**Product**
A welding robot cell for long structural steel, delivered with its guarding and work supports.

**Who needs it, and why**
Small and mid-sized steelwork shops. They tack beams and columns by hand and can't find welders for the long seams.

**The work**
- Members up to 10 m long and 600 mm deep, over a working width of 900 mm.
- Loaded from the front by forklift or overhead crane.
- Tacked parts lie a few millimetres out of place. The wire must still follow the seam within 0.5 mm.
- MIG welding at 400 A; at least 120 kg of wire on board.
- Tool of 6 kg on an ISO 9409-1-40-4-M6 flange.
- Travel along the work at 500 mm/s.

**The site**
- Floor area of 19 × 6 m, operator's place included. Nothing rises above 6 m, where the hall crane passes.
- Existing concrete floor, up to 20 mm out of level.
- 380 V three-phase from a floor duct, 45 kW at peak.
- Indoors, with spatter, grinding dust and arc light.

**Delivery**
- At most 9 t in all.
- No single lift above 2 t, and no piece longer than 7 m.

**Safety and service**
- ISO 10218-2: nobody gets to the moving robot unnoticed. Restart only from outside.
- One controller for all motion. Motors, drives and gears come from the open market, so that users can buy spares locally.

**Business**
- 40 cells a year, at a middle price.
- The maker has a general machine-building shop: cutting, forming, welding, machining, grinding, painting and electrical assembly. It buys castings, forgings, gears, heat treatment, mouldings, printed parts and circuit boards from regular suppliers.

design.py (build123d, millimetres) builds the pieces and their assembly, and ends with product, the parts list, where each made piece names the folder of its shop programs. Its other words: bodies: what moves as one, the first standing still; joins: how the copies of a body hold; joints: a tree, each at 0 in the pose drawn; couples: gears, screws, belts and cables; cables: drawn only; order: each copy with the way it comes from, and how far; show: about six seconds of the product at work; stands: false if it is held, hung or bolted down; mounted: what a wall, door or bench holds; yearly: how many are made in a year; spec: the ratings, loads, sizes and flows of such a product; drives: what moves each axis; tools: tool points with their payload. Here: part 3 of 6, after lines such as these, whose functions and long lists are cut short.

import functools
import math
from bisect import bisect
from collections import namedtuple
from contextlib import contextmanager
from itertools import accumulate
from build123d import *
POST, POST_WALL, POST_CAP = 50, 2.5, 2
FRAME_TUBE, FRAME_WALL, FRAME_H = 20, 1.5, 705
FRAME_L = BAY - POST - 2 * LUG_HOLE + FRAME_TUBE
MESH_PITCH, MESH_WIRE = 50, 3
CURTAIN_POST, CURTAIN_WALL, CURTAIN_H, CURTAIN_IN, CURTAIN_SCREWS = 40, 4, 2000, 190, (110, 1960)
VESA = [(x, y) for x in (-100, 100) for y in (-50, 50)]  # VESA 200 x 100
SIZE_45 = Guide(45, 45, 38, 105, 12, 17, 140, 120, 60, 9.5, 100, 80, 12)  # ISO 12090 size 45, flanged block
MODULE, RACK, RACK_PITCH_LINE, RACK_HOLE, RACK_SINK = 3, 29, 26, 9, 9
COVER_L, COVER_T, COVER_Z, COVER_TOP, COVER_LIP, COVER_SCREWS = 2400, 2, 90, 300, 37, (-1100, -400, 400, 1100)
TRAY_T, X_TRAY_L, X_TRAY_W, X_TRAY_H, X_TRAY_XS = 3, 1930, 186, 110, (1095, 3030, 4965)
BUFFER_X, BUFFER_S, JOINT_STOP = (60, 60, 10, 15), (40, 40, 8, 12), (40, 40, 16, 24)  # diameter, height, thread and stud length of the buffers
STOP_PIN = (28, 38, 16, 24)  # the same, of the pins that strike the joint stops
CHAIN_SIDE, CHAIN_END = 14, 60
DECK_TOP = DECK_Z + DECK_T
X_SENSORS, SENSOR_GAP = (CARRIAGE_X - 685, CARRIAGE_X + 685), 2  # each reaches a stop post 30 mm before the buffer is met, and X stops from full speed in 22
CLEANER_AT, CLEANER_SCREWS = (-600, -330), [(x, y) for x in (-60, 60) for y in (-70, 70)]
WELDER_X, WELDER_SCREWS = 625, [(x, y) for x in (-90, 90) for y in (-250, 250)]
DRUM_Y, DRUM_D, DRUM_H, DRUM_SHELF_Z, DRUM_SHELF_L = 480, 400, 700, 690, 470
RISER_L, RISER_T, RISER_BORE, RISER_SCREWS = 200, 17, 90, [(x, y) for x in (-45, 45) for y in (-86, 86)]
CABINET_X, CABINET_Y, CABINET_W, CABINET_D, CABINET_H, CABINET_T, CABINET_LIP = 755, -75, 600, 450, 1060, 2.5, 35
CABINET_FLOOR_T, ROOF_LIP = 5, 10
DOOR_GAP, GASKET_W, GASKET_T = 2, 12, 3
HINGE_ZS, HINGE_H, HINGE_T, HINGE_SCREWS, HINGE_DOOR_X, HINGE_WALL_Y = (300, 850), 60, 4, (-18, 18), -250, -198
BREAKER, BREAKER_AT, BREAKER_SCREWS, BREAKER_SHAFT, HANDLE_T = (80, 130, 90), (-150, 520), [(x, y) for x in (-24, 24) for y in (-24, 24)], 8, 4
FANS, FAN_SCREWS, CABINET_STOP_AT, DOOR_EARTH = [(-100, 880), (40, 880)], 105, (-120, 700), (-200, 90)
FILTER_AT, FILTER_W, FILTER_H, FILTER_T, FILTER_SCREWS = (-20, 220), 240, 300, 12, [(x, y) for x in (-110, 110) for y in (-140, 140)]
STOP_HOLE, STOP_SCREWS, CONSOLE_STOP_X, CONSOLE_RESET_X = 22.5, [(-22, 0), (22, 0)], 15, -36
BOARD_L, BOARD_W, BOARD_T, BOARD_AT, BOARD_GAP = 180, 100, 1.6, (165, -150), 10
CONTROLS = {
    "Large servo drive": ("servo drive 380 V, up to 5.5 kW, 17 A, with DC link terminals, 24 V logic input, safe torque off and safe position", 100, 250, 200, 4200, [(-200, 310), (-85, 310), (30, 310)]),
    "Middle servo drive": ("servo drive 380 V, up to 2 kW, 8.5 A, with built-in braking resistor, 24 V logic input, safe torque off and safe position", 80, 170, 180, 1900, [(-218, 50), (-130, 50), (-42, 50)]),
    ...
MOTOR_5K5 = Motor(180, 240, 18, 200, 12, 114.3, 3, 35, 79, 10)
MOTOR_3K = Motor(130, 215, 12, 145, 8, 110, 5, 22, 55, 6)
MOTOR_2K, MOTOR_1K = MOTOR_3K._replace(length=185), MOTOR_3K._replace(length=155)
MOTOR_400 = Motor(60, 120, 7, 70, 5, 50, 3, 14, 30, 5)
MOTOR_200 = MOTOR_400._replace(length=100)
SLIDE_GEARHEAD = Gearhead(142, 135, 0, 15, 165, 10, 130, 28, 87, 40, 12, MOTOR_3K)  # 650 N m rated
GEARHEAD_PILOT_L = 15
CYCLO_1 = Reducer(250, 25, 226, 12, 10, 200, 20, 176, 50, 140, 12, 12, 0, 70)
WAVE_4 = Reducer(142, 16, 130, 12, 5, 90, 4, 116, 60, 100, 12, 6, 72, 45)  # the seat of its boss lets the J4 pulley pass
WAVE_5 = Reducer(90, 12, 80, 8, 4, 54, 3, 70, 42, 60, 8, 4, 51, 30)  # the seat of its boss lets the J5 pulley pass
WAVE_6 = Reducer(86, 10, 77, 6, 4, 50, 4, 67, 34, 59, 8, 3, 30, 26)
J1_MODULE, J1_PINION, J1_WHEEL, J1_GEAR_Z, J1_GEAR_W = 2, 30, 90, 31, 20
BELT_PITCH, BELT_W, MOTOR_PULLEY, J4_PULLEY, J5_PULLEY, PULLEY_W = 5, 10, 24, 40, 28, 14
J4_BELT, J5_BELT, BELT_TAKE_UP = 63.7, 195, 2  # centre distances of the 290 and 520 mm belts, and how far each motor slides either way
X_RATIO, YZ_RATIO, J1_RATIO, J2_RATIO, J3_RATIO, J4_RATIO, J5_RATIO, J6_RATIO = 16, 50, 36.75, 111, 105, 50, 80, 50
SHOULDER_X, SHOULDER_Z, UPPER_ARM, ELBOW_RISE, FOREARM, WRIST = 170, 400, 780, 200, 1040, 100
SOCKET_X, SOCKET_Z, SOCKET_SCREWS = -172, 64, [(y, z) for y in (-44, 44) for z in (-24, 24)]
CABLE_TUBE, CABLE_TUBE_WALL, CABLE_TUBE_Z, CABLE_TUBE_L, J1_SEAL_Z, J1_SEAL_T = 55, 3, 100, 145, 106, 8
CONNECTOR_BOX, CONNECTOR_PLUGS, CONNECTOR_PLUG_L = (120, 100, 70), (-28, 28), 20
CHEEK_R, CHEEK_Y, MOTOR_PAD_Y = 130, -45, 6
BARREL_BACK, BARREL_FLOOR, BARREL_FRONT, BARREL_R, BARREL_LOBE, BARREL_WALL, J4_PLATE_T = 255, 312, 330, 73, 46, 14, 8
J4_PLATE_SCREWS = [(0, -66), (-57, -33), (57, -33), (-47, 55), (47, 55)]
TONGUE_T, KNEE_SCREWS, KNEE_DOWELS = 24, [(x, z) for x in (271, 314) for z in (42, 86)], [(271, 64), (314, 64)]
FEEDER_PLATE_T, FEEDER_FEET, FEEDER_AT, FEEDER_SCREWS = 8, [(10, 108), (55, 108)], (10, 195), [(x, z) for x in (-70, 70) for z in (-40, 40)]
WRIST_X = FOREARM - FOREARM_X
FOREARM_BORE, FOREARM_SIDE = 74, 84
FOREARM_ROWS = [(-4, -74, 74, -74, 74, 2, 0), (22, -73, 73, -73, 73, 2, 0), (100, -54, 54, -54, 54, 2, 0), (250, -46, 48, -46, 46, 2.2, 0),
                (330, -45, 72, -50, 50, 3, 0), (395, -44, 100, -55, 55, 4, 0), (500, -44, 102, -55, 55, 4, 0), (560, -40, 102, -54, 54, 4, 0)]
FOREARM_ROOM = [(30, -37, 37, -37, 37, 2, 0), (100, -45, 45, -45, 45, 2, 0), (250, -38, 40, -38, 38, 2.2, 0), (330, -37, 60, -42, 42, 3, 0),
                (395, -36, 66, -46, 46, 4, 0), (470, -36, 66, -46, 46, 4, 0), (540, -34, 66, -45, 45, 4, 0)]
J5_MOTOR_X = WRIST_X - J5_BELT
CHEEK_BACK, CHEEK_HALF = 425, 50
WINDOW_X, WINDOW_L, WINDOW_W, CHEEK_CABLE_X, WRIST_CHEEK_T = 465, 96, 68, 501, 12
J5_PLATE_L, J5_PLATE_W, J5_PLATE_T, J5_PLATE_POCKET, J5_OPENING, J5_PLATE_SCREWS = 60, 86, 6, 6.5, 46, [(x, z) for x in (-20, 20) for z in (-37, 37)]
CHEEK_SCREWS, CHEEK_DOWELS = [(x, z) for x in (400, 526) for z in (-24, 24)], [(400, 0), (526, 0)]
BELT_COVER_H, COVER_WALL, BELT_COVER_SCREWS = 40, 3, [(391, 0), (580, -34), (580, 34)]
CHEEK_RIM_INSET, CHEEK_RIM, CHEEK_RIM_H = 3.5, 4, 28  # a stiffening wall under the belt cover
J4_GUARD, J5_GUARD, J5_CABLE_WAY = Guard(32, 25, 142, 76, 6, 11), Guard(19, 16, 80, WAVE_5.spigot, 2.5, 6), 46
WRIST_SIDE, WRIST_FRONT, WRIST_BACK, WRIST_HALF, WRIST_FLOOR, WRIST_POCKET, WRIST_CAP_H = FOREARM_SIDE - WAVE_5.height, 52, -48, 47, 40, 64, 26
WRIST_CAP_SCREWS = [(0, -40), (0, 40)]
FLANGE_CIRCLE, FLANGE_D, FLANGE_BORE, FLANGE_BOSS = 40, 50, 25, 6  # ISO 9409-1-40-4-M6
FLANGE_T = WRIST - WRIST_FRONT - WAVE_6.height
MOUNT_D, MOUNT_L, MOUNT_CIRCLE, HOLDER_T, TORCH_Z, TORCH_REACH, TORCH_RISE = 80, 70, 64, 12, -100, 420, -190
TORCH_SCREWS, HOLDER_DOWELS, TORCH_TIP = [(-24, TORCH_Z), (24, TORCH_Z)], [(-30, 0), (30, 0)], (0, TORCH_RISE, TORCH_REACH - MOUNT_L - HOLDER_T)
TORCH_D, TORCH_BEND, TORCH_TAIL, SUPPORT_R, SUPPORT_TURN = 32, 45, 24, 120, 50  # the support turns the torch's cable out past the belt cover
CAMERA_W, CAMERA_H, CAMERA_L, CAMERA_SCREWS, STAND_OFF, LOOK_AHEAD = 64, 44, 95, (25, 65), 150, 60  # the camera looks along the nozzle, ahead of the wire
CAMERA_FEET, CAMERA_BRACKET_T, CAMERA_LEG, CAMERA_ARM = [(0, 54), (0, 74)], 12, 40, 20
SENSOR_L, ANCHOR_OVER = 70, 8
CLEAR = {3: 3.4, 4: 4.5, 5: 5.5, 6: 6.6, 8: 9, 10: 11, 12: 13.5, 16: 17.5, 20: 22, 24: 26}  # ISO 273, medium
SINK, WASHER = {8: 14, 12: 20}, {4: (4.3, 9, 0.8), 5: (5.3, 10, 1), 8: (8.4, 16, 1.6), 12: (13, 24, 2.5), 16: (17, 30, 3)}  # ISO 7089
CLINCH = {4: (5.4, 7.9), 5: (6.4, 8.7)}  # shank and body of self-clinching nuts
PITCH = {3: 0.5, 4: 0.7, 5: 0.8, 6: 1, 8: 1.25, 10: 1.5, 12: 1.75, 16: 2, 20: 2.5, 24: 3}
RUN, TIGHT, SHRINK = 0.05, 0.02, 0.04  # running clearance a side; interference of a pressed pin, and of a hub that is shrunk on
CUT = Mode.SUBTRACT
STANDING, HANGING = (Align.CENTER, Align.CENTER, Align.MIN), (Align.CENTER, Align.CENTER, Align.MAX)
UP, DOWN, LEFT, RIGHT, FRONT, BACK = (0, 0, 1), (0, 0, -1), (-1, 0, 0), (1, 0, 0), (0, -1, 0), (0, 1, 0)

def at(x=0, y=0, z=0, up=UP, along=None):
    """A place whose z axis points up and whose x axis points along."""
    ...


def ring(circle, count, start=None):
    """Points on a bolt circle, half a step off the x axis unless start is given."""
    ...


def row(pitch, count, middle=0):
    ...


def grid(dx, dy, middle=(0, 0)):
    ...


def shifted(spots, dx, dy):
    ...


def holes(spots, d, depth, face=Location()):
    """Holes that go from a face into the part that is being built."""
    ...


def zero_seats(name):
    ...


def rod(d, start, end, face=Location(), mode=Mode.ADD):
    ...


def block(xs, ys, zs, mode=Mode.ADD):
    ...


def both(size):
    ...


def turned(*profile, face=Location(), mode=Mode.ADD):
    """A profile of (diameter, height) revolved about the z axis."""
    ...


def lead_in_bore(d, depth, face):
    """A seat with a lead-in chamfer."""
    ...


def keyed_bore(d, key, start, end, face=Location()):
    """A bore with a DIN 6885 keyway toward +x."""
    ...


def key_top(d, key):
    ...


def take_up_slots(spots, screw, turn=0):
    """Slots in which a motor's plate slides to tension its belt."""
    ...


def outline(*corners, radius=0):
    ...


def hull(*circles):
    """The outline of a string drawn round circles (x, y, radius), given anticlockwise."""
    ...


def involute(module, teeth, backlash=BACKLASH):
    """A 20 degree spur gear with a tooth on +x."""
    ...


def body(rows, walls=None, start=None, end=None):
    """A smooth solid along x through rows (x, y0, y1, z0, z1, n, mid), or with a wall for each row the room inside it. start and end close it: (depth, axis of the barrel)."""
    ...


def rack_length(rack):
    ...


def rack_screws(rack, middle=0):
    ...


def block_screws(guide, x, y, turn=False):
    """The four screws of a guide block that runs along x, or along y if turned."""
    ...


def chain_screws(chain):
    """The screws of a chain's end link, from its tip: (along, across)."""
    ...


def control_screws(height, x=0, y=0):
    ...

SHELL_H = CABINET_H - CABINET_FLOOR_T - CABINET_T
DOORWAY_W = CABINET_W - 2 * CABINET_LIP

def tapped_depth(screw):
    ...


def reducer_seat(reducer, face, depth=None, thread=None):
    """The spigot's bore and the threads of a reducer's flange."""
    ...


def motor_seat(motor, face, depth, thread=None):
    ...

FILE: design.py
def barrel(inset=0):
    """The egg round both pulleys of the J4 belt."""
    return hull((0, 0, BARREL_R - inset), (0, J4_BELT, BARREL_LOBE - inset))


def j4_housing_outline():
    with BuildSketch() as sketch:
        add(barrel())
        with Locations((-MOTOR_PAD_Y, 0)):
            Rectangle(TONGUE_T, ELBOW_RISE - KNEE_SCREWS[0][1] + 18, align=(Align.MAX, Align.MAX))
        roots = sketch.vertices().filter_by_position(Axis.Y, -BARREL_R - 1, -BARREL_R / 2).filter_by_position(Axis.X, -MOTOR_PAD_Y - TONGUE_T - 1, 1 - MOTOR_PAD_Y)
        fillet(roots, 12)
    return sketch.sketch


def make_j4_housing():
    """The open back is at z = 0; the tongue reaches down to the elbow's knee."""
    length = BARREL_FRONT - BARREL_BACK
    with BuildPart() as housing:
        extrude(j4_housing_outline(), length, dir=DOWN)
        extrude(barrel(BARREL_WALL), BARREL_FLOOR - BARREL_BACK, dir=DOWN, mode=CUT)
        holes(J4_PLATE_SCREWS, 5, 14)
        front, side = at(z=-length, up=DOWN), at(-MOTOR_PAD_Y - TONGUE_T, -ELBOW_RISE, BARREL_BACK, LEFT, DOWN)
        lead_in_bore(WAVE_4.boss, BARREL_FRONT - BARREL_FLOOR, front)
        holes(ring(WAVE_4.out_circle, WAVE_4.out_count), CLEAR[WAVE_4.out_screw], BARREL_FRONT - BARREL_FLOOR, front)
        holes([(x, -z) for x, z in KNEE_SCREWS], CLEAR[10], TONGUE_T, side)
        holes([(x, -z) for x, z in KNEE_DOWELS], 8, TONGUE_T, side)
        zero_seats("J4 housing")
    return housing.part


def guard_tube(guard):
    """Stands still inside a reducer's fast input shaft, and keeps the cables off it; the back of its flange is at z = 0."""
    flange, top = guard.flange - RUN, guard.length
    with BuildPart() as tube:
        turned((guard.bore + 2, 0), (flange - 1, 0), (flange, 0.5), (flange, guard.flange_t), (guard.outside, guard.flange_t), (guard.outside, top), (guard.bore + 2, top), (guard.bore, top - 1), (guard.bore, 1))
    return tube.part


def make_j4_guard_tube():
    return guard_tube(J4_GUARD)


def make_j5_guard_tube():
    return guard_tube(J5_GUARD)


def make_j4_motor_plate():
    with BuildPart() as plate:
        extrude(barrel(), J4_PLATE_T)
        top = at(z=J4_PLATE_T)
        motor_seat(MOTOR_400, top * Pos(0, J4_BELT), J4_PLATE_T, J4_PLATE_T)
        extrude(take_up_slots(J4_PLATE_SCREWS, 5, 90), J4_PLATE_T, mode=CUT)
        holes([(0, 0)], 36, J4_PLATE_T, top)
    return plate.part


def make_feeder_plate():
    with BuildPart() as plate:
        x, z = FEEDER_AT
        extrude(outline((-8, 92), (73, 92), (x + 88, z - 55), (x + 88, z + 58), (x - 88, z + 58), (x - 88, z - 55), radius=10), FEEDER_PLATE_T)
        holes(FEEDER_FEET, CLEAR[8], FEEDER_PLATE_T, at(z=FEEDER_PLATE_T))
        holes(shifted(FEEDER_SCREWS, x, z), CLEAR[6], FEEDER_PLATE_T, at(z=FEEDER_PLATE_T))
    return plate.part


@functools.cache
def forearm_hull():
    return body(FOREARM_ROWS, end=(22, "y"))


@functools.cache
def forearm_room():
    return body(FOREARM_ROOM, end=(16, "y"))


def window(inset=0):
    """The opening through which the J5 motor goes in."""
    with BuildSketch() as sketch:
        with Locations((WINDOW_X, 0)):
            RectangleRounded(WINDOW_L - 2 * inset, WINDOW_W - 2 * inset, 10)
    return sketch.sketch


def make_forearm():
    with BuildPart() as forearm:
        add(forearm_hull())
        add(forearm_room(), mode=CUT)
        block((-10, 0), both(200), both(200), CUT)
        block((300, WRIST_X), (FOREARM_SIDE, 120), both(200), CUT)
        root, side = at(up=LEFT), at(y=FOREARM_SIDE, up=BACK)
        reducer_seat(WAVE_4, root)
        holes([(0, 0)], J4_GUARD.flange, J4_GUARD.seat, root)
        holes([(0, 0)], FOREARM_BORE - 4, 40, root)
        extrude(side * window(), 45, dir=FRONT, mode=CUT)
        holes(CHEEK_SCREWS, 8, 16, side)
        holes(CHEEK_DOWELS, 6, 12, side)
        zero_seats("Forearm")
    return forearm.part


def cheek_outline(inset=0):
    return hull((CHEEK_BACK, 0, CHEEK_HALF - inset), (WRIST_X, 0, CHEEK_HALF - inset))


def j5_plate_outline(slide=0, play=0):
    with BuildSketch() as sketch:
        RectangleRounded(J5_PLATE_L + 2 * slide + play, J5_PLATE_W + play, 6)
    return sketch.sketch


def make_j5_motor_plate():
    with BuildPart() as plate:
        extrude(j5_plate_outline(), J5_PLATE_T, dir=DOWN)
        motor_seat(MOTOR_200, at(), J5_PLATE_T, J5_PLATE_T)
        holes(J5_PLATE_SCREWS, 4, J5_PLATE_T)
    return plate.part


def make_wrist_cheek():
    """The inner face, with the reducer's seat and the pocket in which the motor's plate slides, is up."""
    with BuildPart() as cheek:
        extrude(cheek_outline(), WRIST_CHEEK_T, dir=DOWN)
        extrude(Pos(0, 0, -WRIST_CHEEK_T) * cheek_outline(CHEEK_RIM_INSET), CHEEK_RIM_H, dir=DOWN)
        extrude(Pos(0, 0, -WRIST_CHEEK_T) * cheek_outline(CHEEK_RIM_INSET + CHEEK_RIM), CHEEK_RIM_H, dir=DOWN, mode=CUT)
        extrude(Pos(J5_MOTOR_X, 0) * j5_plate_outline(BELT_TAKE_UP, 0.8), J5_PLATE_POCKET, dir=DOWN, mode=CUT)
        extrude(take_up_slots(shifted(J5_PLATE_SCREWS, J5_MOTOR_X, 0), 4), WRIST_CHEEK_T, dir=DOWN, mode=CUT)
        holes([(J5_MOTOR_X, 0)], J5_OPENING, WRIST_CHEEK_T)
        lead_in_bore(WAVE_5.boss, WRIST_CHEEK_T, at(WRIST_X))
        holes(ring(WAVE_5.out_circle, WAVE_5.out_count), CLEAR[WAVE_5.out_screw], WRIST_CHEEK_T, at(WRIST_X))
        holes(CHEEK_SCREWS, CLEAR[8], WRIST_CHEEK_T)
        holes(CHEEK_DOWELS, 6, WRIST_CHEEK_T)
        holes(BELT_COVER_SCREWS, 4, WRIST_CHEEK_T)
        holes([(CHEEK_CABLE_X, 0)], 15, WRIST_CHEEK_T)
        zero_seats("Wrist cheek")
    return cheek.part


def make_belt_cover():
    with BuildPart() as cover:
        extrude(cheek_outline(), BELT_COVER_H)
        fillet(cover.faces().sort_by(Axis.Z)[-1].edges(), 12)
        with BuildPart(mode=CUT) as room:
            extrude(cheek_outline(COVER_WALL), BELT_COVER_H - COVER_WALL)
            fillet(room.faces().sort_by(Axis.Z)[-1].edges(), 12 - COVER_WALL)
            holes(BELT_COVER_SCREWS, 14, BELT_COVER_H, at(z=BELT_COVER_H))
        holes(BELT_COVER_SCREWS, CLEAR[4], BELT_COVER_H, at(z=BELT_COVER_H))
        holes(BELT_COVER_SCREWS, 9, BELT_COVER_H - 4, at(z=BELT_COVER_H))
    return cover.part


def wrist_outline():
    with BuildSketch() as sketch:
        with Locations((WRIST_SIDE, 0)):
            Rectangle(WRIST_SIDE + 44, 2 * WRIST_HALF, align=(Align.MAX, Align.CENTER))
        fillet(sketch.vertices().group_by(Axis.X)[0], 30)
    return sketch.sketch


def wrist_pocket():
    """The J6 motor's room, wider toward the J5 reducer for its cable."""
    with BuildSketch() as sketch:
        RectangleRounded(WRIST_POCKET, WRIST_POCKET, 10)
        with Locations((WRIST_POCKET / 2 - 4, 0)):
            Circle(10)
    return sketch.sketch


def make_wrist_housing():
    """z points to the flange, and x to the J5 reducer."""
    with BuildPart() as housing:
        extrude(Pos(0, 0, WRIST_BACK) * wrist_outline(), WRIST_FRONT - WRIST_BACK)
        extrude(Pos(0, 0, WRIST_BACK) * wrist_pocket(), WRIST_FLOOR - WRIST_BACK, mode=CUT)
        front = at(z=WRIST_FRONT)
        reducer_seat(WAVE_6, front, WRIST_FRONT - WRIST_FLOOR)
        holes(ring(MOTOR_200.circle, 4), MOTOR_200.screw, WRIST_FRONT - WRIST_FLOOR, front)
        reducer_seat(WAVE_5, at(WRIST_SIDE, up=RIGHT), J5_GUARD.seat)
        holes([(0, 0)], J5_CABLE_WAY, 14, at(WRIST_SIDE, up=RIGHT))
        holes(WRIST_CAP_SCREWS, 4, 12, at(z=WRIST_BACK, up=DOWN))
        zero_seats("Wrist housing")
    return housing.part


def make_wrist_cap():
    with BuildPart() as cap:
        extrude(wrist_outline(), WRIST_CAP_H, dir=DOWN)
        fillet(cap.faces().sort_by(Axis.Z)[0].edges(), 4)
        extrude(wrist_pocket(), WRIST_CAP_H - COVER_WALL, dir=DOWN, mode=CUT)
        holes(WRIST_CAP_SCREWS, CLEAR[4], WRIST_CAP_H)
        holes(WRIST_CAP_SCREWS, 8, WRIST_CAP_H - 4, at(z=-WRIST_CAP_H, up=DOWN))
    return cap.part


TOOL_FLANGE = [(WAVE_6.boss + 1, 0), (WAVE_6.output, 0), (WAVE_6.output, FLANGE_T - FLANGE_BOSS), (FLANGE_D, FLANGE_T - FLANGE_BOSS), (FLANGE_D, FLANGE_T - 0.5), (FLANGE_D - 1, FLANGE_T),
               (FLANGE_BORE + 1, FLANGE_T), (FLANGE_BORE, FLANGE_T - 0.5), (FLANGE_BORE, 4), (WAVE_6.boss, 4), (WAVE_6.boss, 0.5)]


def make_tool_flange():
    with BuildPart() as flange:
        turned(*TOOL_FLANGE)
        face = at(z=FLANGE_T)
        holes(ring(FLANGE_CIRCLE, 4), 6, FLANGE_T, face)
        holes([(FLANGE_CIRCLE / 2, 0)], 6, FLANGE_T, face)
        holes(ring(WAVE_6.out_circle, WAVE_6.out_count), CLEAR[WAVE_6.out_screw], FLANGE_T, face)
        zero_seats("Tool flange")
    return flange.part


def make_torch_holder():
    with BuildPart() as holder:
        extrude(hull((0, TORCH_Z, 34), (0, 0, MOUNT_D / 2 + 2), (*CAMERA_FEET[1], 14), (0, 0, MOUNT_D / 2 + 2)), HOLDER_T)
        face = at(z=HOLDER_T)
        holes(ring(MOUNT_CIRCLE, 4), CLEAR[5], HOLDER_T, face)
        holes(HOLDER_DOWELS, 6, HOLDER_T, face)
        holes([(0, TORCH_Z)], TORCH_D, HOLDER_T, face)
        holes(TORCH_SCREWS, 5, HOLDER_T, face)
        holes(CAMERA_FEET, CLEAR[6], HOLDER_T, face)
    return holder.part


# Seen from the holder: the wire's tip, with z along the nozzle, and the front edge of the face that carries the camera, with y back along it
NOZZLE = Pos(*TORCH_TIP) * Rot(TORCH_BEND, 0, 0)
CAMERA_SEAT = NOZZLE * at(0, LOOK_AHEAD + CAMERA_H / 2, -STAND_OFF, FRONT, LEFT)
CAMERA_HOLES = [(0, y) for y in CAMERA_SCREWS]


def make_camera_bracket():
    """A plate on edge: its leg stands on the holder, and its arm leans with the nozzle."""
    middle, lean = (CAMERA_FEET[0][1] + CAMERA_FEET[1][1]) / 2, math.tan(math.radians(TORCH_BEND))
    inner, outer = [tuple((CAMERA_SEAT * Pos(0, 10, -out)).position)[1:] for out in (0, CAMERA_ARM)]
    knee = lambda end, y: (y, end[1] - (y - end[0]) / lean)
    near, far = [middle + y for y in both(CAMERA_LEG)]
    with BuildPart() as bracket:
        extrude(Plane.YZ * outline((near, 0), (far, 0), knee(outer, far), outer, inner, knee(inner, near)), CAMERA_BRACKET_T / 2, both=True)
        holes([(x, -y) for x, y in CAMERA_FEET], 6, 16, at(up=DOWN))
        holes(CAMERA_HOLES, CLEAR[5], CAMERA_ARM, CAMERA_SEAT)
    return bracket.part


# ======================================================================== standard and bought parts, to their outside sizes
CAP_HEAD = {3: (5.5, 2.5), 4: (7, 3), 5: (8.5, 4), 6: (10, 5), 8: (13, 6), 10: (16, 8), 12: (18, 10), 16: (24, 14), 20: (30, 17)}
BUTTON_HEAD = {4: (7.6, 2.2, 2.5), 5: (9.5, 2.75, 3), 6: (10.5, 3.3, 4), 8: (14, 4.4, 5)}
HEXAGON = {12: (18, 10.8), 20: (30, 12.5), 24: (36, 15)}


def hexagon(across, start, end, mode=Mode.ADD):
    with BuildSketch(Plane.XY.offset(start)) as sketch:
        RegularPolygon(across / 2, 6, major_radius=False)
    extrude(sketch.sketch, end - start, mode=mode)


def cap_screw(d, length):
    head, key = CAP_HEAD[d]
    with BuildPart() as screw:
        turned((0, -length), (d, -length), (d, 0), (head, 0), (head, d), (0, d))
        hexagon(key, 0.45 * d, d, CUT)
    return screw.part


def button_screw(d, length):
    head, high, key = BUTTON_HEAD[d]
    with BuildPart() as screw:
        turned((0, -length), (d, -length), (d, 0), (head, 0), (0.9 * head, 0.4 * high), (1.2 * key + 0.2, high), (0, high))
        hexagon(key, 0.35 * high, high, CUT)
    return screw.part


def hexagon_bolt(d, length):
    with BuildPart() as bolt:
        rod(d, -length, 0)
        hexagon(HEXAGON[d][0], 0, HEXAGON[d][1])
    return bolt.part


def nut(d, across, high):
    with BuildPart() as part:
        hexagon(across, 0, high)
        rod(d, 0, high, mode=CUT)
    return part.part


def lock_nut(d, across, high):
    with BuildPart() as part:
        add(nut(d, across, high - 1.8))
        turned((d, high - 1.8), (across - 0.6, high - 1.8), (across - 2, high), (d, high))
    return part.part


def clinch_nut(d):
    shank, outside = CLINCH[d]
    with BuildPart() as part:
        turned((d, -0.9), (shank, -0.9), (shank, 0), (outside, 0), (outside, 2), (d, 2))
    return part.part

def make_earth_stud():
    with BuildPart() as stud:
        rod(6, 0, 16)
    return stud.part


def washer(d):
    bore, outside, thick = WASHER[d]
    with BuildPart() as part:
        turned((bore, 0), (outside, 0), (outside, thick), (bore, thick))
    return part.part


def set_screw(d, length):
    with BuildPart() as screw:
        turned((0, -length), (0.77 * d, -length), (d, 0.12 * d - length), (d, 0), (0, 0))
        hexagon(d / 2, -0.39 * length, 0, CUT)
    return screw.part


def dowel(d, length):
    with BuildPart() as pin:
        turned((0, 0), (0.8 * d, 0), (d, 0.1 * d), (d, length - 0.1 * d), (0.8 * d, length), (0, length))
    return pin.part


def diamond_pin(d, length, free):
    """Its shank is pressed in; its free end slides, and is relieved along x, toward the round pin of its pair."""
    tight, easy = d + TIGHT, d - TIGHT
    with BuildPart() as pin:
        turned((0, 0), (0.8 * d, 0), (tight, 0.1 * d), (tight, length - free), (easy, length - free), (easy, length - 0.1 * d), (0.8 * d, length), (0, length))
        with BuildSketch(Plane.XY.offset(length - free)) as relief:
            Rectangle(2 * d, 2 * d)
            Polygon((0.38 * d, 0), (0, 0.7 * d), (-0.38 * d, 0), (0, -0.7 * d), align=None, mode=CUT)
        extrude(relief.sketch, free, mode=CUT)
    return pin.part


def make_flanged_screw():
    with BuildPart() as screw:
        add(button_screw(6, 10))
        rod(13.6, 0, 1.1)
    return screw.part


def cable_bush(d, length):
    """A rubber sleeve with a collar, drawn as it is before it is squeezed into its hole."""
    with BuildPart() as bush:
        turned((d - 4, -length), (d + 0.6, -length), (d + 0.6, 0), (d + 10, 0), (d + 10, 3), (d - 4, 3))
    return bush.part


def make_shaft_seal():
    outside, lip = CYCLO_1.bore + 0.3, CABLE_TUBE - 0.6  # its steel cup and its rubber are drawn as one material
    with BuildPart() as seal:
        turned((CABLE_TUBE + 1, 0), (outside, 0), (outside, J1_SEAL_T), (outside - 4, J1_SEAL_T), (outside - 4, 2), (CABLE_TUBE + 4, 2), (CABLE_TUBE + 3, J1_SEAL_T - 1), (lip, J1_SEAL_T - 2))
    return seal.part


def anchor(d, grip):
    """A chemical anchor down to the floor, with its washer and nut."""
    across, high = HEXAGON[d]
    with BuildPart() as stud:
        rod(d, -grip, 3 + high + ANCHOR_OVER)
        rod(1.25 * across, 0, 3)
        hexagon(across, 3, 3 + high)
    return stud.part


def buffer(d, height, thread, stud):
    with BuildPart() as pad:
        turned((0, -stud), (thread, -stud), (thread, 0), (d, 0), (d, height - 6), (d - 12, height), (0, height))
    return pad.part


def make_stop_pin():
    d, height, thread, stud = STOP_PIN
    with BuildPart() as pin:
        turned((0, -stud), (thread, -stud), (thread, 0), (d, 0), (d, height - 1), (d - 2, height), (0, height))
        hexagon(CAP_HEAD[thread][1], height - 10, height, CUT)
    return pin.part


def make_grease_nipple():
    with BuildPart() as nipple:
        turned((0, -9), (8, -9), (8, 0), (5, 0), (5, 7), (6.5, 9), (4, 12), (0, 12))
        hexagon(9, 0, 4)
    return nipple.part


def make_proximity_switch():
    with BuildPart() as switch:
        rod(12, -SENSOR_L, 0)
    return switch.part


def tube_plug(size, wall):
    with BuildPart() as plug:
        with BuildSketch():
            RectangleRounded(size, size, 2 * wall)
        extrude(amount=POST_CAP)
        with BuildSketch():
            RectangleRounded(*[size - 2 * wall + 3 * TIGHT] * 2, wall + 1.5 * TIGHT)  # its ribs are drawn as one skin
        extrude(amount=-15)
    return plug.part


def make_fence_mesh():
    length, height = FRAME_L - 2 * FRAME_TUBE, FRAME_H - 2 * FRAME_TUBE
    with BuildPart() as mesh:
        with BuildSketch():  # square wires in one plane
            with GridLocations(MESH_PITCH, 0, length // MESH_PITCH, 1):
                Rectangle(MESH_WIRE, height)
            with GridLocations(0, MESH_PITCH, 1, height // MESH_PITCH):
                Rectangle(length, MESH_WIRE)
        extrude(amount=MESH_WIRE / 2, both=True)
    return mesh.part


def rail_section(guide, grow=0):
    w, h, waist = guide.width / 2 + grow, guide.height + grow, guide.width / 2 - 5 + grow
    half = [(w, -grow), (w, 0.35 * guide.height), (waist, 0.5 * guide.height), (waist, 0.65 * guide.height), (w, 0.8 * guide.height), (w, h)]
    return Plane.YZ * outline(*half, *[(-y, z) for y, z in half[::-1]])


def rail(guide, count):
    with BuildPart() as part:
        extrude(rail_section(guide), guide.pitch * count / 2, both=True)
        spots = [(x, 0) for x in row(guide.pitch, count)]
        holes(spots, CLEAR[guide.screw], guide.height, at(z=guide.height))
        holes(spots, SINK[guide.screw], guide.sink, at(z=guide.height))
    return part.part


def guide_block(guide):
    with BuildPart() as part:
        block(both(0.72 * guide.block_l), both(guide.block_w), (guide.block_h - 22, guide.block_h))
        block(both(guide.block_l), both(0.7 * guide.block_w), (guide.under, guide.block_h - 1))
        extrude(rail_section(guide, RUN), guide.block_l, both=True, mode=CUT)
        holes(block_screws(guide, 0, 0), guide.tap, 22, at(z=guide.block_h))
    return part.part


def rack(size):
    """Lies on z = 0 with its pitch line on the x axis and its teeth toward -y; each end is the middle of a gap."""
    pitch, lean, back = math.pi * MODULE, math.tan(math.radians(20)), RACK_PITCH_LINE
    tooth = [(side * (pitch / 4 + y * lean), y) for side, y in ((-1, 1.25 * MODULE), (-1, -MODULE), (1, -MODULE), (1, 1.25 * MODULE))]
    end = rack_length(size) / 2
    with BuildPart() as part:
        corners = [(-end, back), (-end, 1.25 * MODULE), *[(x + dx, y) for x in row(pitch, size[0]) for dx, y in tooth], (end, 1.25 * MODULE), (end, back)]
        spots = [(x, back - RACK_HOLE) for x in rack_screws(size)]
        extrude(Face(Wire.make_polygon(corners), [Pos(*spot) * Wire.make_circle(CLEAR[8] / 2) for spot in spots]), RACK, dir=UP, clean=False)
        holes(spots, SINK[8], RACK_SINK, at(z=RACK))
    return part.part


def motor_core(motor):
    return 0.55 * motor.frame, -motor.flange - 10, -0.68 * motor.length


def motor_plugs(motor):
    """The tips of the power plug and the encoder plug."""
    return [at(0.5 * motor.frame + (22 if motor.frame > 60 else 3), 0, -share * motor.length, RIGHT) for share in (0.47, 0.77)]


def motor_case(motor):
    """The flange is at z = 0; behind the stator lie the brake and, in the round cap, the encoder. The plugs look toward +x."""
    core, front, back = motor_core(motor)
    cap, corner = -0.86 * motor.length, motor.circle / 2 - CAP_HEAD[motor.screw][0] / 2 - 1.5
    with BuildPart() as case:
        with BuildSketch():
            RectangleRounded(motor.frame, motor.frame, motor.frame / 12)
        extrude(amount=-motor.flange)
        with BuildSketch():
            Rectangle(motor.frame - 2, motor.frame - 2)
            Rectangle(2 * corner, 2 * corner, rotation=45, mode=Mode.INTERSECT)
        extrude(amount=cap)
        rod(0.8 * motor.frame, -motor.length, cap)
        rod(motor.pilot - RUN, 0, motor.pilot_l)
        for plug in motor_plugs(motor):
            rod(motor.frame / 5, -0.5 * motor.frame, 0, plug)
        rod(core + 1, back - 0.5, front + 0.5, mode=CUT)
        rod(motor.shaft + 2 * RUN, cap + 2, motor.pilot_l, mode=CUT)
        holes(ring(motor.circle, 4), CLEAR[motor.screw], motor.flange)
    return case.part


def motor_rotor(motor):
    core, front, back = motor_core(motor)
    with BuildPart() as rotor:
        rod(motor.shaft, -0.86 * motor.length + 3, motor.shaft_l)
        rod(core, back, front)
        block((0, key_top(motor.shaft, motor.key)), both(motor.key - RUN), (0.3 * motor.shaft_l, motor.shaft_l - 2))
    return rotor.part


def gearhead_inlet(head):
    """The face that takes the motor, with z toward it."""
    return at(head.offset, 0, head.length, RIGHT) if head.offset else at(z=head.length)


def gearhead_core(head):
    """The top of the output, and how deep the input reaches from the inlet to meet it."""
    return (head.length + 50, head.offset - 0.35 * head.frame - 0.5) if head.offset else (36, head.length - 36.5)


def gearhead_case(head):
    """Its mounting face is at z = 0, the output shaft points to -z."""
    motor, inlet, (top, deep) = head.motor, gearhead_inlet(head), gearhead_core(head)
    with BuildPart() as case:
        with BuildSketch():
            RectangleRounded(head.frame, head.frame, 10)
        extrude(amount=head.flange)
        rod(head.pilot - RUN, -GEARHEAD_PILOT_L, 0)
        rod(head.frame - 6, 0, head.length)
        if head.offset:
            block(both(head.frame), both(head.frame), (head.length - head.frame / 2, head.length + head.frame / 2))
            rod(head.frame - 6, head.frame / 2 - head.offset, 0, inlet)
        with BuildSketch(Plane(inlet)):
            RectangleRounded(motor.frame, motor.frame, 10)
        extrude(amount=-28)
        rod(head.shaft + 14 + 2 * RUN, -GEARHEAD_PILOT_L, 5, mode=CUT)
        rod(0.7 * head.frame + 2 * RUN, 5, top + 0.5, mode=CUT)
        rod(0.6 * head.frame + 2 * RUN, -deep - 30, 11.5 - deep, inlet, CUT)
        rod(motor.shaft + 24 + 2 * RUN, -deep, 0, inlet, CUT)
        rod(motor.pilot, -motor.pilot_l - 1, 0, inlet, CUT)
        holes(ring(head.circle, 4), CLEAR[head.screw], head.flange, at(z=head.flange))
        holes(ring(motor.circle, 4), motor.screw, 24, inlet)
    return case.part


def gearhead_output(head):
    with BuildPart() as output:
        rod(head.shaft, -head.reach, 0)
        rod(head.shaft + 14, -head.shoulder, 6)
        rod(0.7 * head.frame, 5 + RUN, gearhead_core(head)[0])
        block((0, key_top(head.shaft, head.key)), both(head.key - RUN), (-head.reach + 5, -head.shoulder - 4))
    return output.part


def gearhead_input(head):
    """The inlet is at z = 0."""
    motor, deep = head.motor, gearhead_core(head)[1]
    with BuildPart() as sun:
        rod(0.6 * head.frame, -deep, 11.5 - deep - RUN)
        rod(motor.shaft + 24, -deep, -motor.pilot_l - 4)
        keyed_bore(motor.shaft, motor.key, -motor.shaft_l - 2, 0)
    return sun.part


def reducer_core(reducer):
    """The diameter on which the output runs in the case, and the top of the case."""
    return min(reducer.output, reducer.spigot - 12), (reducer.flange if reducer.boss else reducer.height - 10)


def reducer_case(reducer):
    """The flange seats on z = 0, with the spigot below and the output above."""
    core, top = reducer_core(reducer)
    with BuildPart() as case:
        rod(reducer.outside, 0, reducer.flange)
        rod(reducer.spigot - RUN, -reducer.spigot_l, top)
        rod(core + 2 * RUN, 0 if reducer.boss else -reducer.spigot_l, top, mode=CUT)
        rod(reducer.bore + 2 * RUN, -reducer.spigot_l, 0, mode=CUT)
        rod(core + 8 + 2 * RUN, 2, reducer.flange - 2, mode=CUT)
        holes(ring(reducer.circle, reducer.count), CLEAR[reducer.screw], reducer.flange, at(z=reducer.flange))
    return case.part


def reducer_output(reducer):
    core, top = reducer_core(reducer)
    with BuildPart() as output:
        rod(core, 0.5 if reducer.boss else 1 - reducer.spigot_l, reducer.height)
        rod(core + 8, 2 + RUN, reducer.flange - 2 - RUN)
        rod(reducer.output - RUN, top + 0.5, reducer.height)
        if reducer.boss:
            rod(reducer.boss - RUN, reducer.height, reducer.height + 3)
        rod(reducer.bore + 2 * RUN, -reducer.spigot_l, reducer.height + (3 if reducer.boss > reducer.bore + 8 or not reducer.boss else -8), mode=CUT)
        rod(reducer.bore + 6 + 2 * RUN, 12, 20, mode=CUT)
        holes(ring(reducer.out_circle, reducer.out_count), reducer.out_screw, tapped_depth(reducer.out_screw) + 2, at(z=reducer.height))
    return output.part


def reducer_input(reducer, start, end, hollow=0, motor=None, gear=False):
    """A hollow shaft, or a hub keyed for its motor; with gear it carries the centre gear of a hollow cycloidal reducer."""
    with BuildPart() as shaft:
        rod(reducer.bore, start, end)
        rod(reducer.bore + 6, 12 + RUN, 20 - RUN)
        if gear:
            extrude(Pos(0, 0, start) * involute(J1_MODULE, J1_WHEEL), J1_GEAR_W)
        if motor:
            keyed_bore(motor.shaft, motor.key, start, end - 3)
        else:
            rod(hollow, start, end, mode=CUT)
    return shaft.part


def pulley_d(teeth):
    return teeth * BELT_PITCH / math.pi - 1.14  # HTD 5M


def pulley(teeth, bore, key=0):
    """A motor's pulley has a keyway and a set screw, and no flanges, so that it slides into its belt; a reducer's is flanged and shrunk on."""
    with BuildPart() as wheel:
        rod(pulley_d(teeth), 0, PULLEY_W)
        holes(ring(pulley_d(teeth) - 1, teeth), 3.1, PULLEY_W, at(z=PULLEY_W))
        if key:
            keyed_bore(bore + TIGHT, key, 0, PULLEY_W)
            holes([(0, 0)], 4, pulley_d(teeth) / 2, at(pulley_d(teeth) / 2, 0, PULLEY_W / 2, RIGHT))
        else:
            for z in (0, PULLEY_W - 1.5):
                rod(pulley_d(teeth) + 6, z, z + 1.5)
            rod(bore - SHRINK, 0, PULLEY_W, mode=CUT)
    return wheel.part


def belt(teeth, centres):
    """The large pulley is at the origin, the motor's along +x; its teeth aren't drawn"""
    loop = lambda grow: hull((0, 0, pulley_d(teeth) / 2 + grow), (centres, 0, pulley_d(MOTOR_PULLEY) / 2 + grow))
    with BuildPart() as band:
        extrude(loop(1.7), BELT_W / 2, both=True)
        extrude(loop(0), BELT_W, both=True, mode=CUT)
    return band.part


def drag_chain(chain, run, arch=0):
    """A run from the tip of its end link toward -x, and then so many degrees of the bend, which curls up."""
    r, h = chain.radius, chain.height

    def band(thick):
        with BuildSketch(Plane.XZ) as side:
            Rectangle(run, thick, align=(Align.MAX, Align.CENTER))
            if arch:
                with BuildLine():
                    inner = CenterArc((-run, r), r - thick / 2, 270, -arch)
                    outer = CenterArc((-run, r), r + thick / 2, 270, -arch)
                    for end in (0, 1):
                        Line(inner @ end, outer @ end)
                make_face()
        return side.sketch

    links = [Pos(-x, 0, 0) for x in range(CHAIN_END + chain.pitch // 2, int(run - chain.pitch / 3), chain.pitch)]
    turns = round(math.radians(arch) * r / chain.pitch)
    links += [Pos(-run, 0, r) * Rot(0, arch * (k + 0.5) / turns, 0) * Pos(0, 0, -r) for k in range(turns)]
    with BuildPart() as part:
        extrude(band(h), chain.width / 2, both=True)
        extrude(band(h - 8), chain.width / 2 - CHAIN_SIDE, both=True, mode=CUT)
        if links:
            with Locations(*links):
                Box(0.45 * chain.pitch, chain.width - 2 * CHAIN_SIDE, h + 6, mode=CUT)
        holes(chain_screws(chain), CLEAR[6], h, at(z=h / 2))
    return part.part


def boxed_unit(width, height, depth, ears, screw, ear_t=3, radius=4):
    """A case that stands on z = 0 with a foot plate whose holes are at ears."""
    reach = [2 * max(abs(spot[k]) for spot in ears) + 2.6 * screw for k in (0, 1)]
    with BuildPart() as unit:
        with BuildSketch():
            RectangleRounded(width, height, radius)
        extrude(amount=depth)
        block(both(min(reach[0], width - 2 * radius) if reach[0] < width else reach[0]), both(reach[1]), (0, ear_t))
        holes(ears, CLEAR[screw], ear_t, at(z=ear_t))
    return unit.part


def control_unit(name):
    _, width, height, depth, _, _ = CONTROLS[name]
    with BuildPart() as unit:
        add(boxed_unit(width, height, depth, control_screws(height), 5))
        for y in (-height / 3, 0, height / 3):
            block((-width / 2 + 6, -width / 2 + 24), (y - height / 9, y + height / 9), (depth, depth + 12))  # keyed plugs
    return unit.part


def make_light_curtain():
    length = CURTAIN_SCREWS[1] - CURTAIN_SCREWS[0]
    return boxed_unit(28, length - 24, 30, [(0, -length / 2), (0, length / 2)], 4)


def make_stop_button():
    with BuildPart() as button:
        turned((0, -30), (22, -30), (22, 0), (30, 0), (30, 10), (20, 10), (20, 18), (32, 20), (32, 28), (24, 33), (0, 34))
        with BuildSketch():
            SlotOverall(56, 34)
        extrude(amount=2)
        holes(STOP_SCREWS, CLEAR[4], 2, at(z=2))
    return button.part


def make_reset_button():
    with BuildPart() as button:
        turned((0, -30), (22, -30), (22, 0), (29, 0), (29, 12), (23, 12), (23, 11), (0, 11))
        with BuildSketch():
            SlotOverall(56, 32)
        extrude(amount=2)
        holes(STOP_SCREWS, CLEAR[4], 2, at(z=2))
    return button.part


def make_main_breaker():
    """Its face lies on the inside of the cabinet's wall, and its shaft points out."""
    with BuildPart() as breaker:
        Box(*BREAKER, align=HANGING)
        rod(BREAKER_SHAFT, 0, 20)
        holes(BREAKER_SCREWS, 5, 14)
    return breaker.part


def make_breaker_handle():
    with BuildPart() as handle:
        with BuildSketch():
            RectangleRounded(66, 66, 6)
        extrude(amount=HANDLE_T)
        rod(50, 0, 20)
        block(both(14), both(48), (20, 38))
        rod(BREAKER_SHAFT, 0, 19, mode=CUT)
        holes(BREAKER_SCREWS, CLEAR[5], HANDLE_T, at(z=HANDLE_T))
        holes([(0, 29)], 8, 14, at(7, up=RIGHT))  # for a padlock
    return handle.part


def make_door_hinge():
    """One leaf lies on the door and one on the cabinet's side; they are drawn shut, as one"""
    side, front = -CABINET_W / 2, -CABINET_D / 2 - DOOR_GAP - CABINET_T
    with BuildPart() as hinge:
        block((side - HINGE_T, HINGE_DOOR_X + 10), (front - HINGE_T, front), both(HINGE_H))
        block((side - HINGE_T, side), (front, HINGE_WALL_Y + 10), both(HINGE_H))
        rod(12, *both(HINGE_H), at(side - HINGE_T, front - HINGE_T))
        holes([(HINGE_DOOR_X, z) for z in HINGE_SCREWS], CLEAR[5], HINGE_T, at(y=front - HINGE_T, up=FRONT))
        holes([(HINGE_WALL_Y, z) for z in HINGE_SCREWS], CLEAR[5], HINGE_T, at(side, up=RIGHT))
    return hinge.part


def make_door_gasket():
    with BuildPart() as gasket:
        with BuildSketch():
            with Locations((0, CABINET_FLOOR_T + SHELL_H / 2)):
                inside = DOORWAY_W + 2, SHELL_H - 2 * CABINET_LIP + 2
                RectangleRounded(*[size + 2 * GASKET_W for size in inside], GASKET_W)
                Rectangle(*inside, mode=CUT)
        extrude(amount=-GASKET_T)
    return gasket.part


def make_panel_pc():
    with BuildPart() as screen:
        with BuildSketch():
            RectangleRounded(440, 260, 8)
        extrude(amount=45)
        block(both(390), both(210), (43.5, 45), CUT)
        holes(VESA, 5, 12, at(up=DOWN))
    return screen.part


def make_cabinet_fan():
    with BuildPart() as fan:
        with BuildSketch():
            RectangleRounded(120, 120, 6)
            Circle(57, mode=CUT)
            Circle(24)
            with PolarLocations(40, 7):
                Rectangle(38, 14, rotation=20)
        extrude(amount=25)
        holes(grid(FAN_SCREWS, FAN_SCREWS), CLEAR[4], 25, at(z=25))
    return fan.part


def make_inlet_filter():
    with BuildPart() as frame:
        with BuildSketch():
            RectangleRounded(FILTER_W, FILTER_H, 6)
        extrude(amount=FILTER_T)
        for y in row(16, 16):
            block(both(FILTER_W - 40), (y - 6, y + 6), (0, FILTER_T), CUT)  # the mat isn't drawn
        holes(FILTER_SCREWS, CLEAR[4], FILTER_T, at(z=FILTER_T))
    return frame.part


def make_board_spacer():
    with BuildPart() as spacer:
        rod(6, 0, BOARD_GAP)
        rod(3.2, 0, BOARD_GAP, mode=CUT)
    return spacer.part


WELDER_SIDE = [(-280, 0), (280, 0), (280, 690), (-215, 690), (-280, 450)]


def make_welder():
    with BuildPart() as welder:
        extrude(Plane.YZ * outline(*WELDER_SIDE), 125, both=True)
        for z in row(22, 8, 140):
            block(both(150), (-280, -272), (z - 5, z + 5), CUT)
        for x in (-45, 45):
            rod(36, 270, 295, at(x, 0, 330, FRONT))
        holes(WELDER_SCREWS, 8, 20, at(up=DOWN))
    return welder.part


def make_welder_bumper():
    """The moulded rail along each front and top edge of the welder."""
    with BuildPart() as bumper:
        extrude(Plane.YZ * outline((-280, 10), (-280, 450), (-215, 690), (280, 690), (280, 705), (-226, 705), (-295, 452), (-295, 10)), 16, both=True)
    return bumper.part


def make_wire_drum():
    with BuildPart() as drum:
        turned((0, 0), (DRUM_D, 0), (DRUM_D, DRUM_H), (DRUM_D - 10, DRUM_H), (DRUM_D - 10, DRUM_H - 100), (200, DRUM_H - 100), (200, 10), (0, 10))
    return drum.part


def make_drum_hood():
    with BuildPart() as hood:
        turned((DRUM_D, -20), (DRUM_D + 6, -20), (DRUM_D + 6, 6), (110, 315), (24, 330), (24, 326), (106, 311), (DRUM_D - 8, 6), (DRUM_D - 8, 0), (DRUM_D, 0))
    return hood.part


def make_torch_cleaner():
    with BuildPart() as cleaner:
        add(boxed_unit(90, 180, 400, CLEANER_SCREWS, 8, 10, 10))
        block((-230, -40), (-45, 50), (235, 370))
        rod(70, 370, 400, at(-170))
        rod(110, 40, 170, at(-130))
        block((-130, -40), both(50), (110, 150))
    return cleaner.part


def make_connector_box():
    width, height, depth = CONNECTOR_BOX
    with BuildPart() as box:
        with BuildSketch():
            RectangleRounded(width, height, 8)
        extrude(amount=depth)
        for x in CONNECTOR_PLUGS:
            rod(36, depth, depth + CONNECTOR_PLUG_L, at(x))
        holes(SOCKET_SCREWS, CLEAR[5], depth, at(z=depth))
        holes(SOCKET_SCREWS, 11, depth - 3, at(z=depth))
    return box.part


def make_wire_feeder():
    with BuildPart() as feeder:
        with BuildSketch():
            RectangleRounded(210, 130, 15)
        extrude(amount=75)
        rod(76, 75, 150, at(-35))
        rod(34, 100, 118, at(0, -25, 45, RIGHT))
        holes(FEEDER_SCREWS, 6, 16, at(up=DOWN))
    return feeder.part


def make_crash_mount():
    with BuildPart() as mount:
        turned((0, -4), (FLANGE_BORE - RUN, -4), (FLANGE_BORE - RUN, 0), (MOUNT_D, 0), (MOUNT_D, 45), (MOUNT_D - 6, 48), (MOUNT_D - 6, 54), (MOUNT_D, 57), (MOUNT_D, MOUNT_L), (0, MOUNT_L))
        top = at(z=MOUNT_L)
        holes(ring(FLANGE_CIRCLE, 4), CLEAR[6], MOUNT_L, top)
        holes(ring(FLANGE_CIRCLE, 4), 11, MOUNT_L - 8, top)
        holes(ring(MOUNT_CIRCLE, 4), 5, 12, top)
        holes(HOLDER_DOWELS, 6, 8, top)
        holes([(FLANGE_CIRCLE / 2, 0)], 6 + TIGHT, 8, at(up=DOWN))
    return mount.part


def make_torch():
    knee = Vector(0, TORCH_Z, TORCH_TIP[2] + (TORCH_RISE - TORCH_Z) / math.tan(math.radians(TORCH_BEND)))
    with BuildPart() as torch:
        rod(TORCH_D - 2 * RUN, -TORCH_TAIL, 70, at(0, TORCH_Z))
        with BuildSketch():
            with Locations((0, TORCH_Z)):
                SlotOverall(62, 36)
        extrude(amount=6)
        with BuildLine() as neck:
            FilletPolyline((0, TORCH_Z, 60), knee, TORCH_TIP, radius=90)
        sweep(Pos(0, TORCH_Z, 60) * Face(Wire.make_circle(9)), neck.wire())
        turned((0, -85), (26, -85), (26, -35), (20, -12), (0, -12), face=NOZZLE)
        holes(TORCH_SCREWS, CLEAR[5], 6, at(z=6))
    return torch.part


SUPPORT_AXIS = Axis((0, TORCH_Z - SUPPORT_R, -TORCH_TAIL), LEFT)


def make_cable_support():
    """The curved sleeve at the end of the torch's cable, with the clamp that grips the torch's tail."""
    with BuildPart() as support:
        with BuildSketch(Plane.XY.offset(-TORCH_TAIL)) as sleeve:
            with Locations((0, TORCH_Z)):
                Circle(13)
        revolve(sleeve.sketch, SUPPORT_AXIS, SUPPORT_TURN)
        rod(TORCH_D + 8, -TORCH_TAIL - 5, -HOLDER_T - 1, at(0, TORCH_Z))
        rod(TORCH_D - 2 * RUN, -TORCH_TAIL, -HOLDER_T, at(0, TORCH_Z), CUT)
    return support.part


def make_seam_camera():
    """Its window is at y = 0."""
    with BuildPart() as camera:
        extrude(Plane.YZ * outline((0, 0), (CAMERA_L, 0), (CAMERA_L, CAMERA_H), (0, CAMERA_H), radius=5), CAMERA_W / 2, both=True)
        block(both(CAMERA_W - 16), (0, 2), (8, CAMERA_H - 8), CUT)
        holes([(x, -y) for x, y in CAMERA_HOLES], 5, 12, at(up=DOWN))
    return camera.part


# ======================================================================== where each copy goes, in the order of assembly
S235, S355, DC01, ALU, A356 = "mild steel S235", "structural steel S355", "steel DC01", "aluminium 6061-T6", "aluminium A356"
WHITE, LIGHT, ARM_WHITE, GREY = "#e3e1d8 paint", "#dcdcda paint", "#ededeb paint", "#96969a paint"
DARK, BLACK, YELLOW, RED = "#525254 paint", "#222225 paint", "#dcae1e paint", "#b5211f paint"
SCREW_NAMES = {"ISO4762": "Cap screw", "ISO7380": "Button screw", "ISO4017": "Hexagon bolt"}
CAP, BUTTON, HEX = SCREW_NAMES
PIECES, PLACES, BODIES, JOINS, ORDER = {}, {}, {"bed": []}, [], []


def listed(name, entry, places, link):
    """Enters copies of a piece, and gives their names."""
    PIECES.setdefault(name, entry)
    first = len(PLACES.setdefault(name, []))
    PLACES[name] += places
    names = [f"{name}-{first + k + 1}" for k in range(len(places))]
    BODIES.setdefault(link, []).extend(names)
    return names


def made(name, material, finish, places, link="bed"):
    return listed(name, {"folder": name.lower().replace(" ", "_"), "material": material, "finish": finish}, places, link)


def bought(name, what, finish, grams, places, link="bed", **words):
    return listed(name, {"bought": what, "finish": finish, "grams": grams, **words}, places, link)


def threads(spots, d, depth, face=Location(), male=False):
    point = lambda spot, z: [round(v, 3) for v in (face * Pos(*spot, z)).position]
    return [{"male": male, "d": d, "pitch": PITCH[d], "from": point(spot, 0), "to": point(spot, -depth)} for spot in spots]


def way(place, direction=UP):
    return [round(v, 6) for v in Vector((place * Pos(*direction)).position) - place.position]


def point(place, *spot):
    return [round(v, 2) for v in (place * Pos(*spot)).position]


def put(names, direction=UP, travel=300):
    ORDER.append({"put": list(names), "from": list(direction), "travel": travel})
    return names


def laid(names, how):
    ORDER.append({"put": list(names), "in_place": how})
    return names


def group(name, first, direction, travel):
    """The steps from first on are built aside, and then go in as one."""
    ORDER[first:] = [{"group": name, "steps": ORDER[first:]}]
    put([f"@{name}"], direction, travel)


@contextmanager
def aside(name, direction=UP, travel=1000):
    first = len(ORDER)
    yield
    group(name, first, direction, travel)


def join(these, those, how="weld"):
    """Joins each of these to its share of those, or each of those to the only one of these."""
    JOINS.extend([these[k * len(these) // len(those)], that, how] for k, that in enumerate(those))


def screws(standard, d, length, faces, spots=((0, 0),), link="bed", singly=False, deep=0, washers=False):
    """Screws on the carriage and beyond go in with medium thread lock; deep is the way to a screw that sits far in."""
    faces, size = faces if isinstance(faces, list) else [faces], f"M{d}x{length}"
    if washers:
        put(listed(f"Washer M{d}", {"bought": f"ISO7089 M{d}"}, [face * Pos(*spot) for face in faces for spot in spots], link), way(faces[0]), deep + 10)
        faces = [face * Pos(0, 0, WASHER[d][2]) for face in faces]
    names = listed(f"{SCREW_NAMES[standard]} {size}", {"bought": f"{standard} {size}"}, [face * Pos(*spot) for face in faces for spot in spots], link)
    for step in [[name] for name in names] if singly else [names]:
        put(step, way(faces[0]), deep + length + 5)


def lock_nuts(face, spots, link):
    put(listed("Lock nut M6", {"bought": "ISO7040 M6"}, [face * Pos(*spot) for spot in spots], link), way(face), 20)


def clinch_nuts(d, face, spots, into):
    """face is the outside of the cabinet's sheet."""
    places = [face * at(*spot, -CABINET_T, DOWN) for spot in spots]
    join(into, put(listed(f"Clinch nut M{d}", {"bought": f"CLINCH M{d}"}, places, "carriage"), way(face, DOWN), 10), "press")


def key_screw(d, motor, place, link):
    """A set screw whose tip bears on the key of a motor's shaft, along x of place."""
    face = place * at(key_top(motor.shaft, motor.key) + 6, up=RIGHT)
    put(listed(f"Set screw M{d}x6", {"bought": f"ISO4026 M{d}x6"}, [face], link), way(face), 15)


def rubber(name, what, grams, place, into, link, travel):
    join(into, put(bought(name, what, "black rubber", grams, [place], link, material="rubber NBR"), way(place), travel), "press")


def bush(d, length, place, into, link="carriage", deep=0):
    rubber(f"Cable bush {d}x{length}", f"rubber cable bush for a hole of {d}, {length} long", round(d * (length + 10) / 120), place, into, link, deep + length + 5)


def dowels(d, length, face, spots, depth, into, link):
    names = listed(f"Dowel {d}x{length}", {"bought": f"ISO2338 {d}x{length}"}, [face * Pos(*spot, -depth) for spot in spots], link)
    join(into, names, "press")
    return put(names, way(face), length + 40)


def pin_pair(d, length, face, spots, into, link):
    """A round and a diamond pin, flush with face."""
    dowels(d, length, face, spots[:1], length, into, link)
    join(into, put(bought(f"Diamond pin {d}", f"hardened and ground diamond dowel pin {d} x {length}, shank r6", "steel", round(d * d * length / 170), [face * Pos(*spots[1], -length)], link), way(face), length + 40), "press")


def anchors(d, grip, feet, faces, spots):
    names = bought(f"Anchor M{d}", f"chemical floor anchor M{d} with nut and washer", "zinc steel", round(d ** 3 / 40), [face * Pos(*spot, grip) for face in faces for spot in spots])
    join(feet, put(names, UP, 100), "glue")  # their nuts clamp the feet; the resin holds them ten diameters deep in the concrete, where they aren't drawn


def buffers(size, places, link="bed"):
    d, height, thread, stud = size
    names = bought(f"Buffer {d}", f"polyurethane buffer {d} x {height} with M{thread} stud", "black rubber", d * d // 20, places, link, material="TPU", threads=threads([(0, 0)], thread, stud, male=True))
    for name, place in zip(names, places):
        put([name], way(place), stud + 3)
    return names


def joint_stops(places, link):
    """They are struck from the side, by the head of a stop pin."""
    d, height, thread, stud = JOINT_STOP
    names = bought("Joint stop", f"steel stop {d} x {height} with polyurethane tyre and M{thread} stud", "black paint", 280, places, link, material="steel C45", threads=threads([(0, 0)], thread, stud, male=True))
    put(names, way(places[0]), stud + 3)


def switches(places, face, link):
    """Limit switches, which sense along z and are set by their threads; face is where each one's lock nut bears. Gives the places of their tails."""
    thread, nuts = lambda male, end: [{"male": male, "d": 12, "pitch": 1, "from": [0, 0, 0], "to": [0, 0, end]}], [place * face for place in places]
    put(bought("Proximity switch", "inductive limit switch M12 x 1, range 4 mm, 24 V, normally closed", "nickel", 40, places, link, threads=thread(True, -SENSOR_L)), way(nuts[0]), SENSOR_L + 30)
    put(bought("Switch nut", "lock nut M12 x 1", "nickel", 4, nuts, link, threads=thread(False, 4)), way(nuts[0]), SENSOR_L)
    return [place * at(z=-SENSOR_L, up=DOWN) for place in places]


def x_switch(x):
    return switches([at(x, 0, COVER_TOP + SENSOR_GAP, DOWN)], at(z=COVER_TOP + SENSOR_GAP - DECK_TOP, up=DOWN), "carriage")


def rails(guide, name, count, places, link):
    what = f"profile rail guide size {guide.size} with flanged blocks"
    names = bought(name, what, "steel", round(count * guide.pitch * (10.4 if guide is SIZE_45 else 6.3)), places, link, material="bearing steel 100Cr6")
    for copy, place in zip(names, places):
        put([copy], way(place), 100)
        screws(CAP, guide.screw, 40 if guide is SIZE_45 else 30, place * Pos(0, 0, guide.height - guide.sink), [(x, 0) for x in row(guide.pitch, count)], link)
    return what


def blocks(guide, name, what, places, link):
    return bought(name, what, "steel", 2800 if guide is SIZE_45 else 1600, places, link, material="bearing steel 100Cr6", threads=threads(block_screws(guide, 0, 0), guide.tap, 22, at(z=guide.block_h)))


def toothed(name, size, place, link, lengths=1):
    names = put(bought(name, f"hardened rack module {MODULE}, {lengths} x {size[0] // lengths} teeth", "steel", round(5.6 * rack_length(size)), [place], link, material="steel C45"), way(place), 100)
    screws(CAP, 8, 35, place * Pos(0, 0, RACK - RACK_SINK), [(x, RACK_PITCH_LINE - RACK_HOLE) for x in rack_screws(size)], link)
    return names


MOTORS = {MOTOR_5K5: ("5.5 kW", "35 N m", "brake 50 N m", 24000), MOTOR_3K: ("3 kW", "14.3 N m", "brake 20 N m", 12500), MOTOR_2K: ("2 kW", "9.55 N m", "brake 15 N m", 9800),
          MOTOR_1K: ("1 kW", "4.77 N m", "brake 12 N m", 7500), MOTOR_400: ("400 W", "1.27 N m", "brake 1.5 N m", 1600), MOTOR_200: ("200 W", "0.64 N m", "brake 1.3 N m", 1200)}
AXES, ROTORS, SERVOS = {}, {}, {}


def servo(axis, motor, place, link, spin=0):
    """A servo's case and rotor; spin turns the rotor's key."""
    power, torque, brake, grams = MOTORS[motor]
    what = f"AC servo motor {power}, {torque} rated, {motor.frame} flange, with {brake}, absolute encoder and oil seal"  # the seal shuts the grease room of the gear that the motor sits on
    ROTORS[axis] = bought(f"Servo {power} stator", what, "black paint", round(0.75 * grams), [place], link) + bought(f"Servo {power} rotor", what, "steel", round(0.25 * grams), [place * Rot(0, 0, spin)], f"{axis} rotor")
    AXES[f"{axis} rotor"], SERVOS[axis] = (link, place), motor
    return ROTORS[axis]


def motor_screws(motor, place, link, length=None):
    screws(CAP, motor.screw, length or {12: 35, 8: 25, 5: 14}[motor.screw], place * at(z=-motor.flange, up=DOWN), ring(motor.circle, 4), link, singly=True)


def slide_drive(axis, size, head, ratio, motor, gear, place, spin, link):
    """Gearhead, pinion and servo of a slide; place is the gearhead's seat, with z away from the pinion. Gives gearhead and pinion."""
    what, out = f"{'right-angle' if head.offset else 'in-line'} two-stage planetary gearbox size {head.frame}, ratio {ratio}, with keyed hollow input", f"{axis} pinion"
    grams, turn, inlet = (16500, 7500, 1000) if head.offset else (12000, 2800, 1200), place * Rot(0, 0, spin), place * gearhead_inlet(head)
    shaft = inlet * at(up=DOWN)
    parts = bought(f"{size} case", what, "aluminium", grams[0], [place], link, threads=threads(ring(head.motor.circle, 4), head.motor.screw, 24, gearhead_inlet(head)))
    parts += bought(f"{size} output", what, "steel", grams[1], [turn], out)
    parts += bought(f"{size} input", what, "steel", grams[2], [inlet], f"{axis} rotor")
    with aside(f"{axis} gearhead", way(place), 200):
        put(parts)
        wheel = put(made(gear, "case-hardening steel 16MnCr5", "steel", [turn * Pos(0, 0, -head.reach)], out), way(place, DOWN), 100)
        join(parts[1:2], wheel, "press")
    screws(CAP, head.screw, 30, place * Pos(0, 0, head.flange), ring(head.circle, 4), link, singly=True)
    put(servo(axis, motor, shaft, link), way(inlet), motor.shaft_l + 20)
    motor_screws(motor, shaft, link)
    AXES[out] = (link, place)
    return parts, wheel


def saddle_drive(axis, motor, place, spin):
    put(made("Drive riser", S355, "blackened steel", [place], "saddle"), way(place), 60)
    seat = place * Pos(0, 0, RISER_T)
    screws(CAP, 12, 35, seat, RISER_SCREWS, "saddle", washers=True)
    return slide_drive(axis, "Slide gearhead", SLIDE_GEARHEAD, YZ_RATIO, motor, "Slide pinion", seat, spin, "saddle")


def reducer(axis, size, what, grams, place, case_link, output_link, input_link, spin=0, key=0):
    """grams are those of case, output and input; spin turns the output's holes, and key the input's keyway."""
    taps = threads(ring(size.out_circle, size.out_count), size.out_screw, tapped_depth(size.out_screw) + 2, at(z=size.height))
    return (bought(f"{axis} reducer case", what, "steel", grams[0], [place], case_link) + bought(f"{axis} reducer output", what, "steel", grams[1], [place * Rot(0, 0, spin)], output_link, threads=taps)
            + bought(f"{axis} reducer input", what, "steel", grams[2], [place * Rot(0, 0, key)], input_link))


def flange_screws(size, length, place, link):
    screws(CAP, size.screw, length, place * Pos(0, 0, size.flange), ring(size.circle, size.count), link)


def mesh_turn(offset, size, teeth):
    """How far a pinion that stands offset from the middle of a rack is turned from having a tooth square in a gap."""
    return 360 / teeth * ((offset / (math.pi * MODULE) + size[0] / 2) % 1)


def chain(axis, size, runs, place, link, end, end_link):
    """A drag chain of two runs and a bend, as what lies at each of its ends; the cables span the stretch between them, whose length changes as it rolls."""
    links = round((runs + math.pi * size.radius) / size.pitch)
    what, finish = f"drag chain {size.width} x {size.height}, bend radius {size.radius}, {links} links of {size.pitch}, with separators and end links", "#28282b plastic"
    parts = bought(f"{axis} chain", what, finish, round(0.014 * size.width * links * size.pitch), [place], link, material="PA6-GF30")
    laid(parts + bought(f"{axis} chain end", what, finish, size.width, [end], end_link, material="PA6-GF30"), "threaded")


def bolted_chain_end(size, place, link):
    """A chain's end link on the floor of a tray."""
    screws(CAP, 6, 55, place * Pos(0, 0, size.height / 2), chain_screws(size), link)
    lock_nuts(place * at(z=-size.height / 2 - TRAY_T, up=DOWN), chain_screws(size), link)
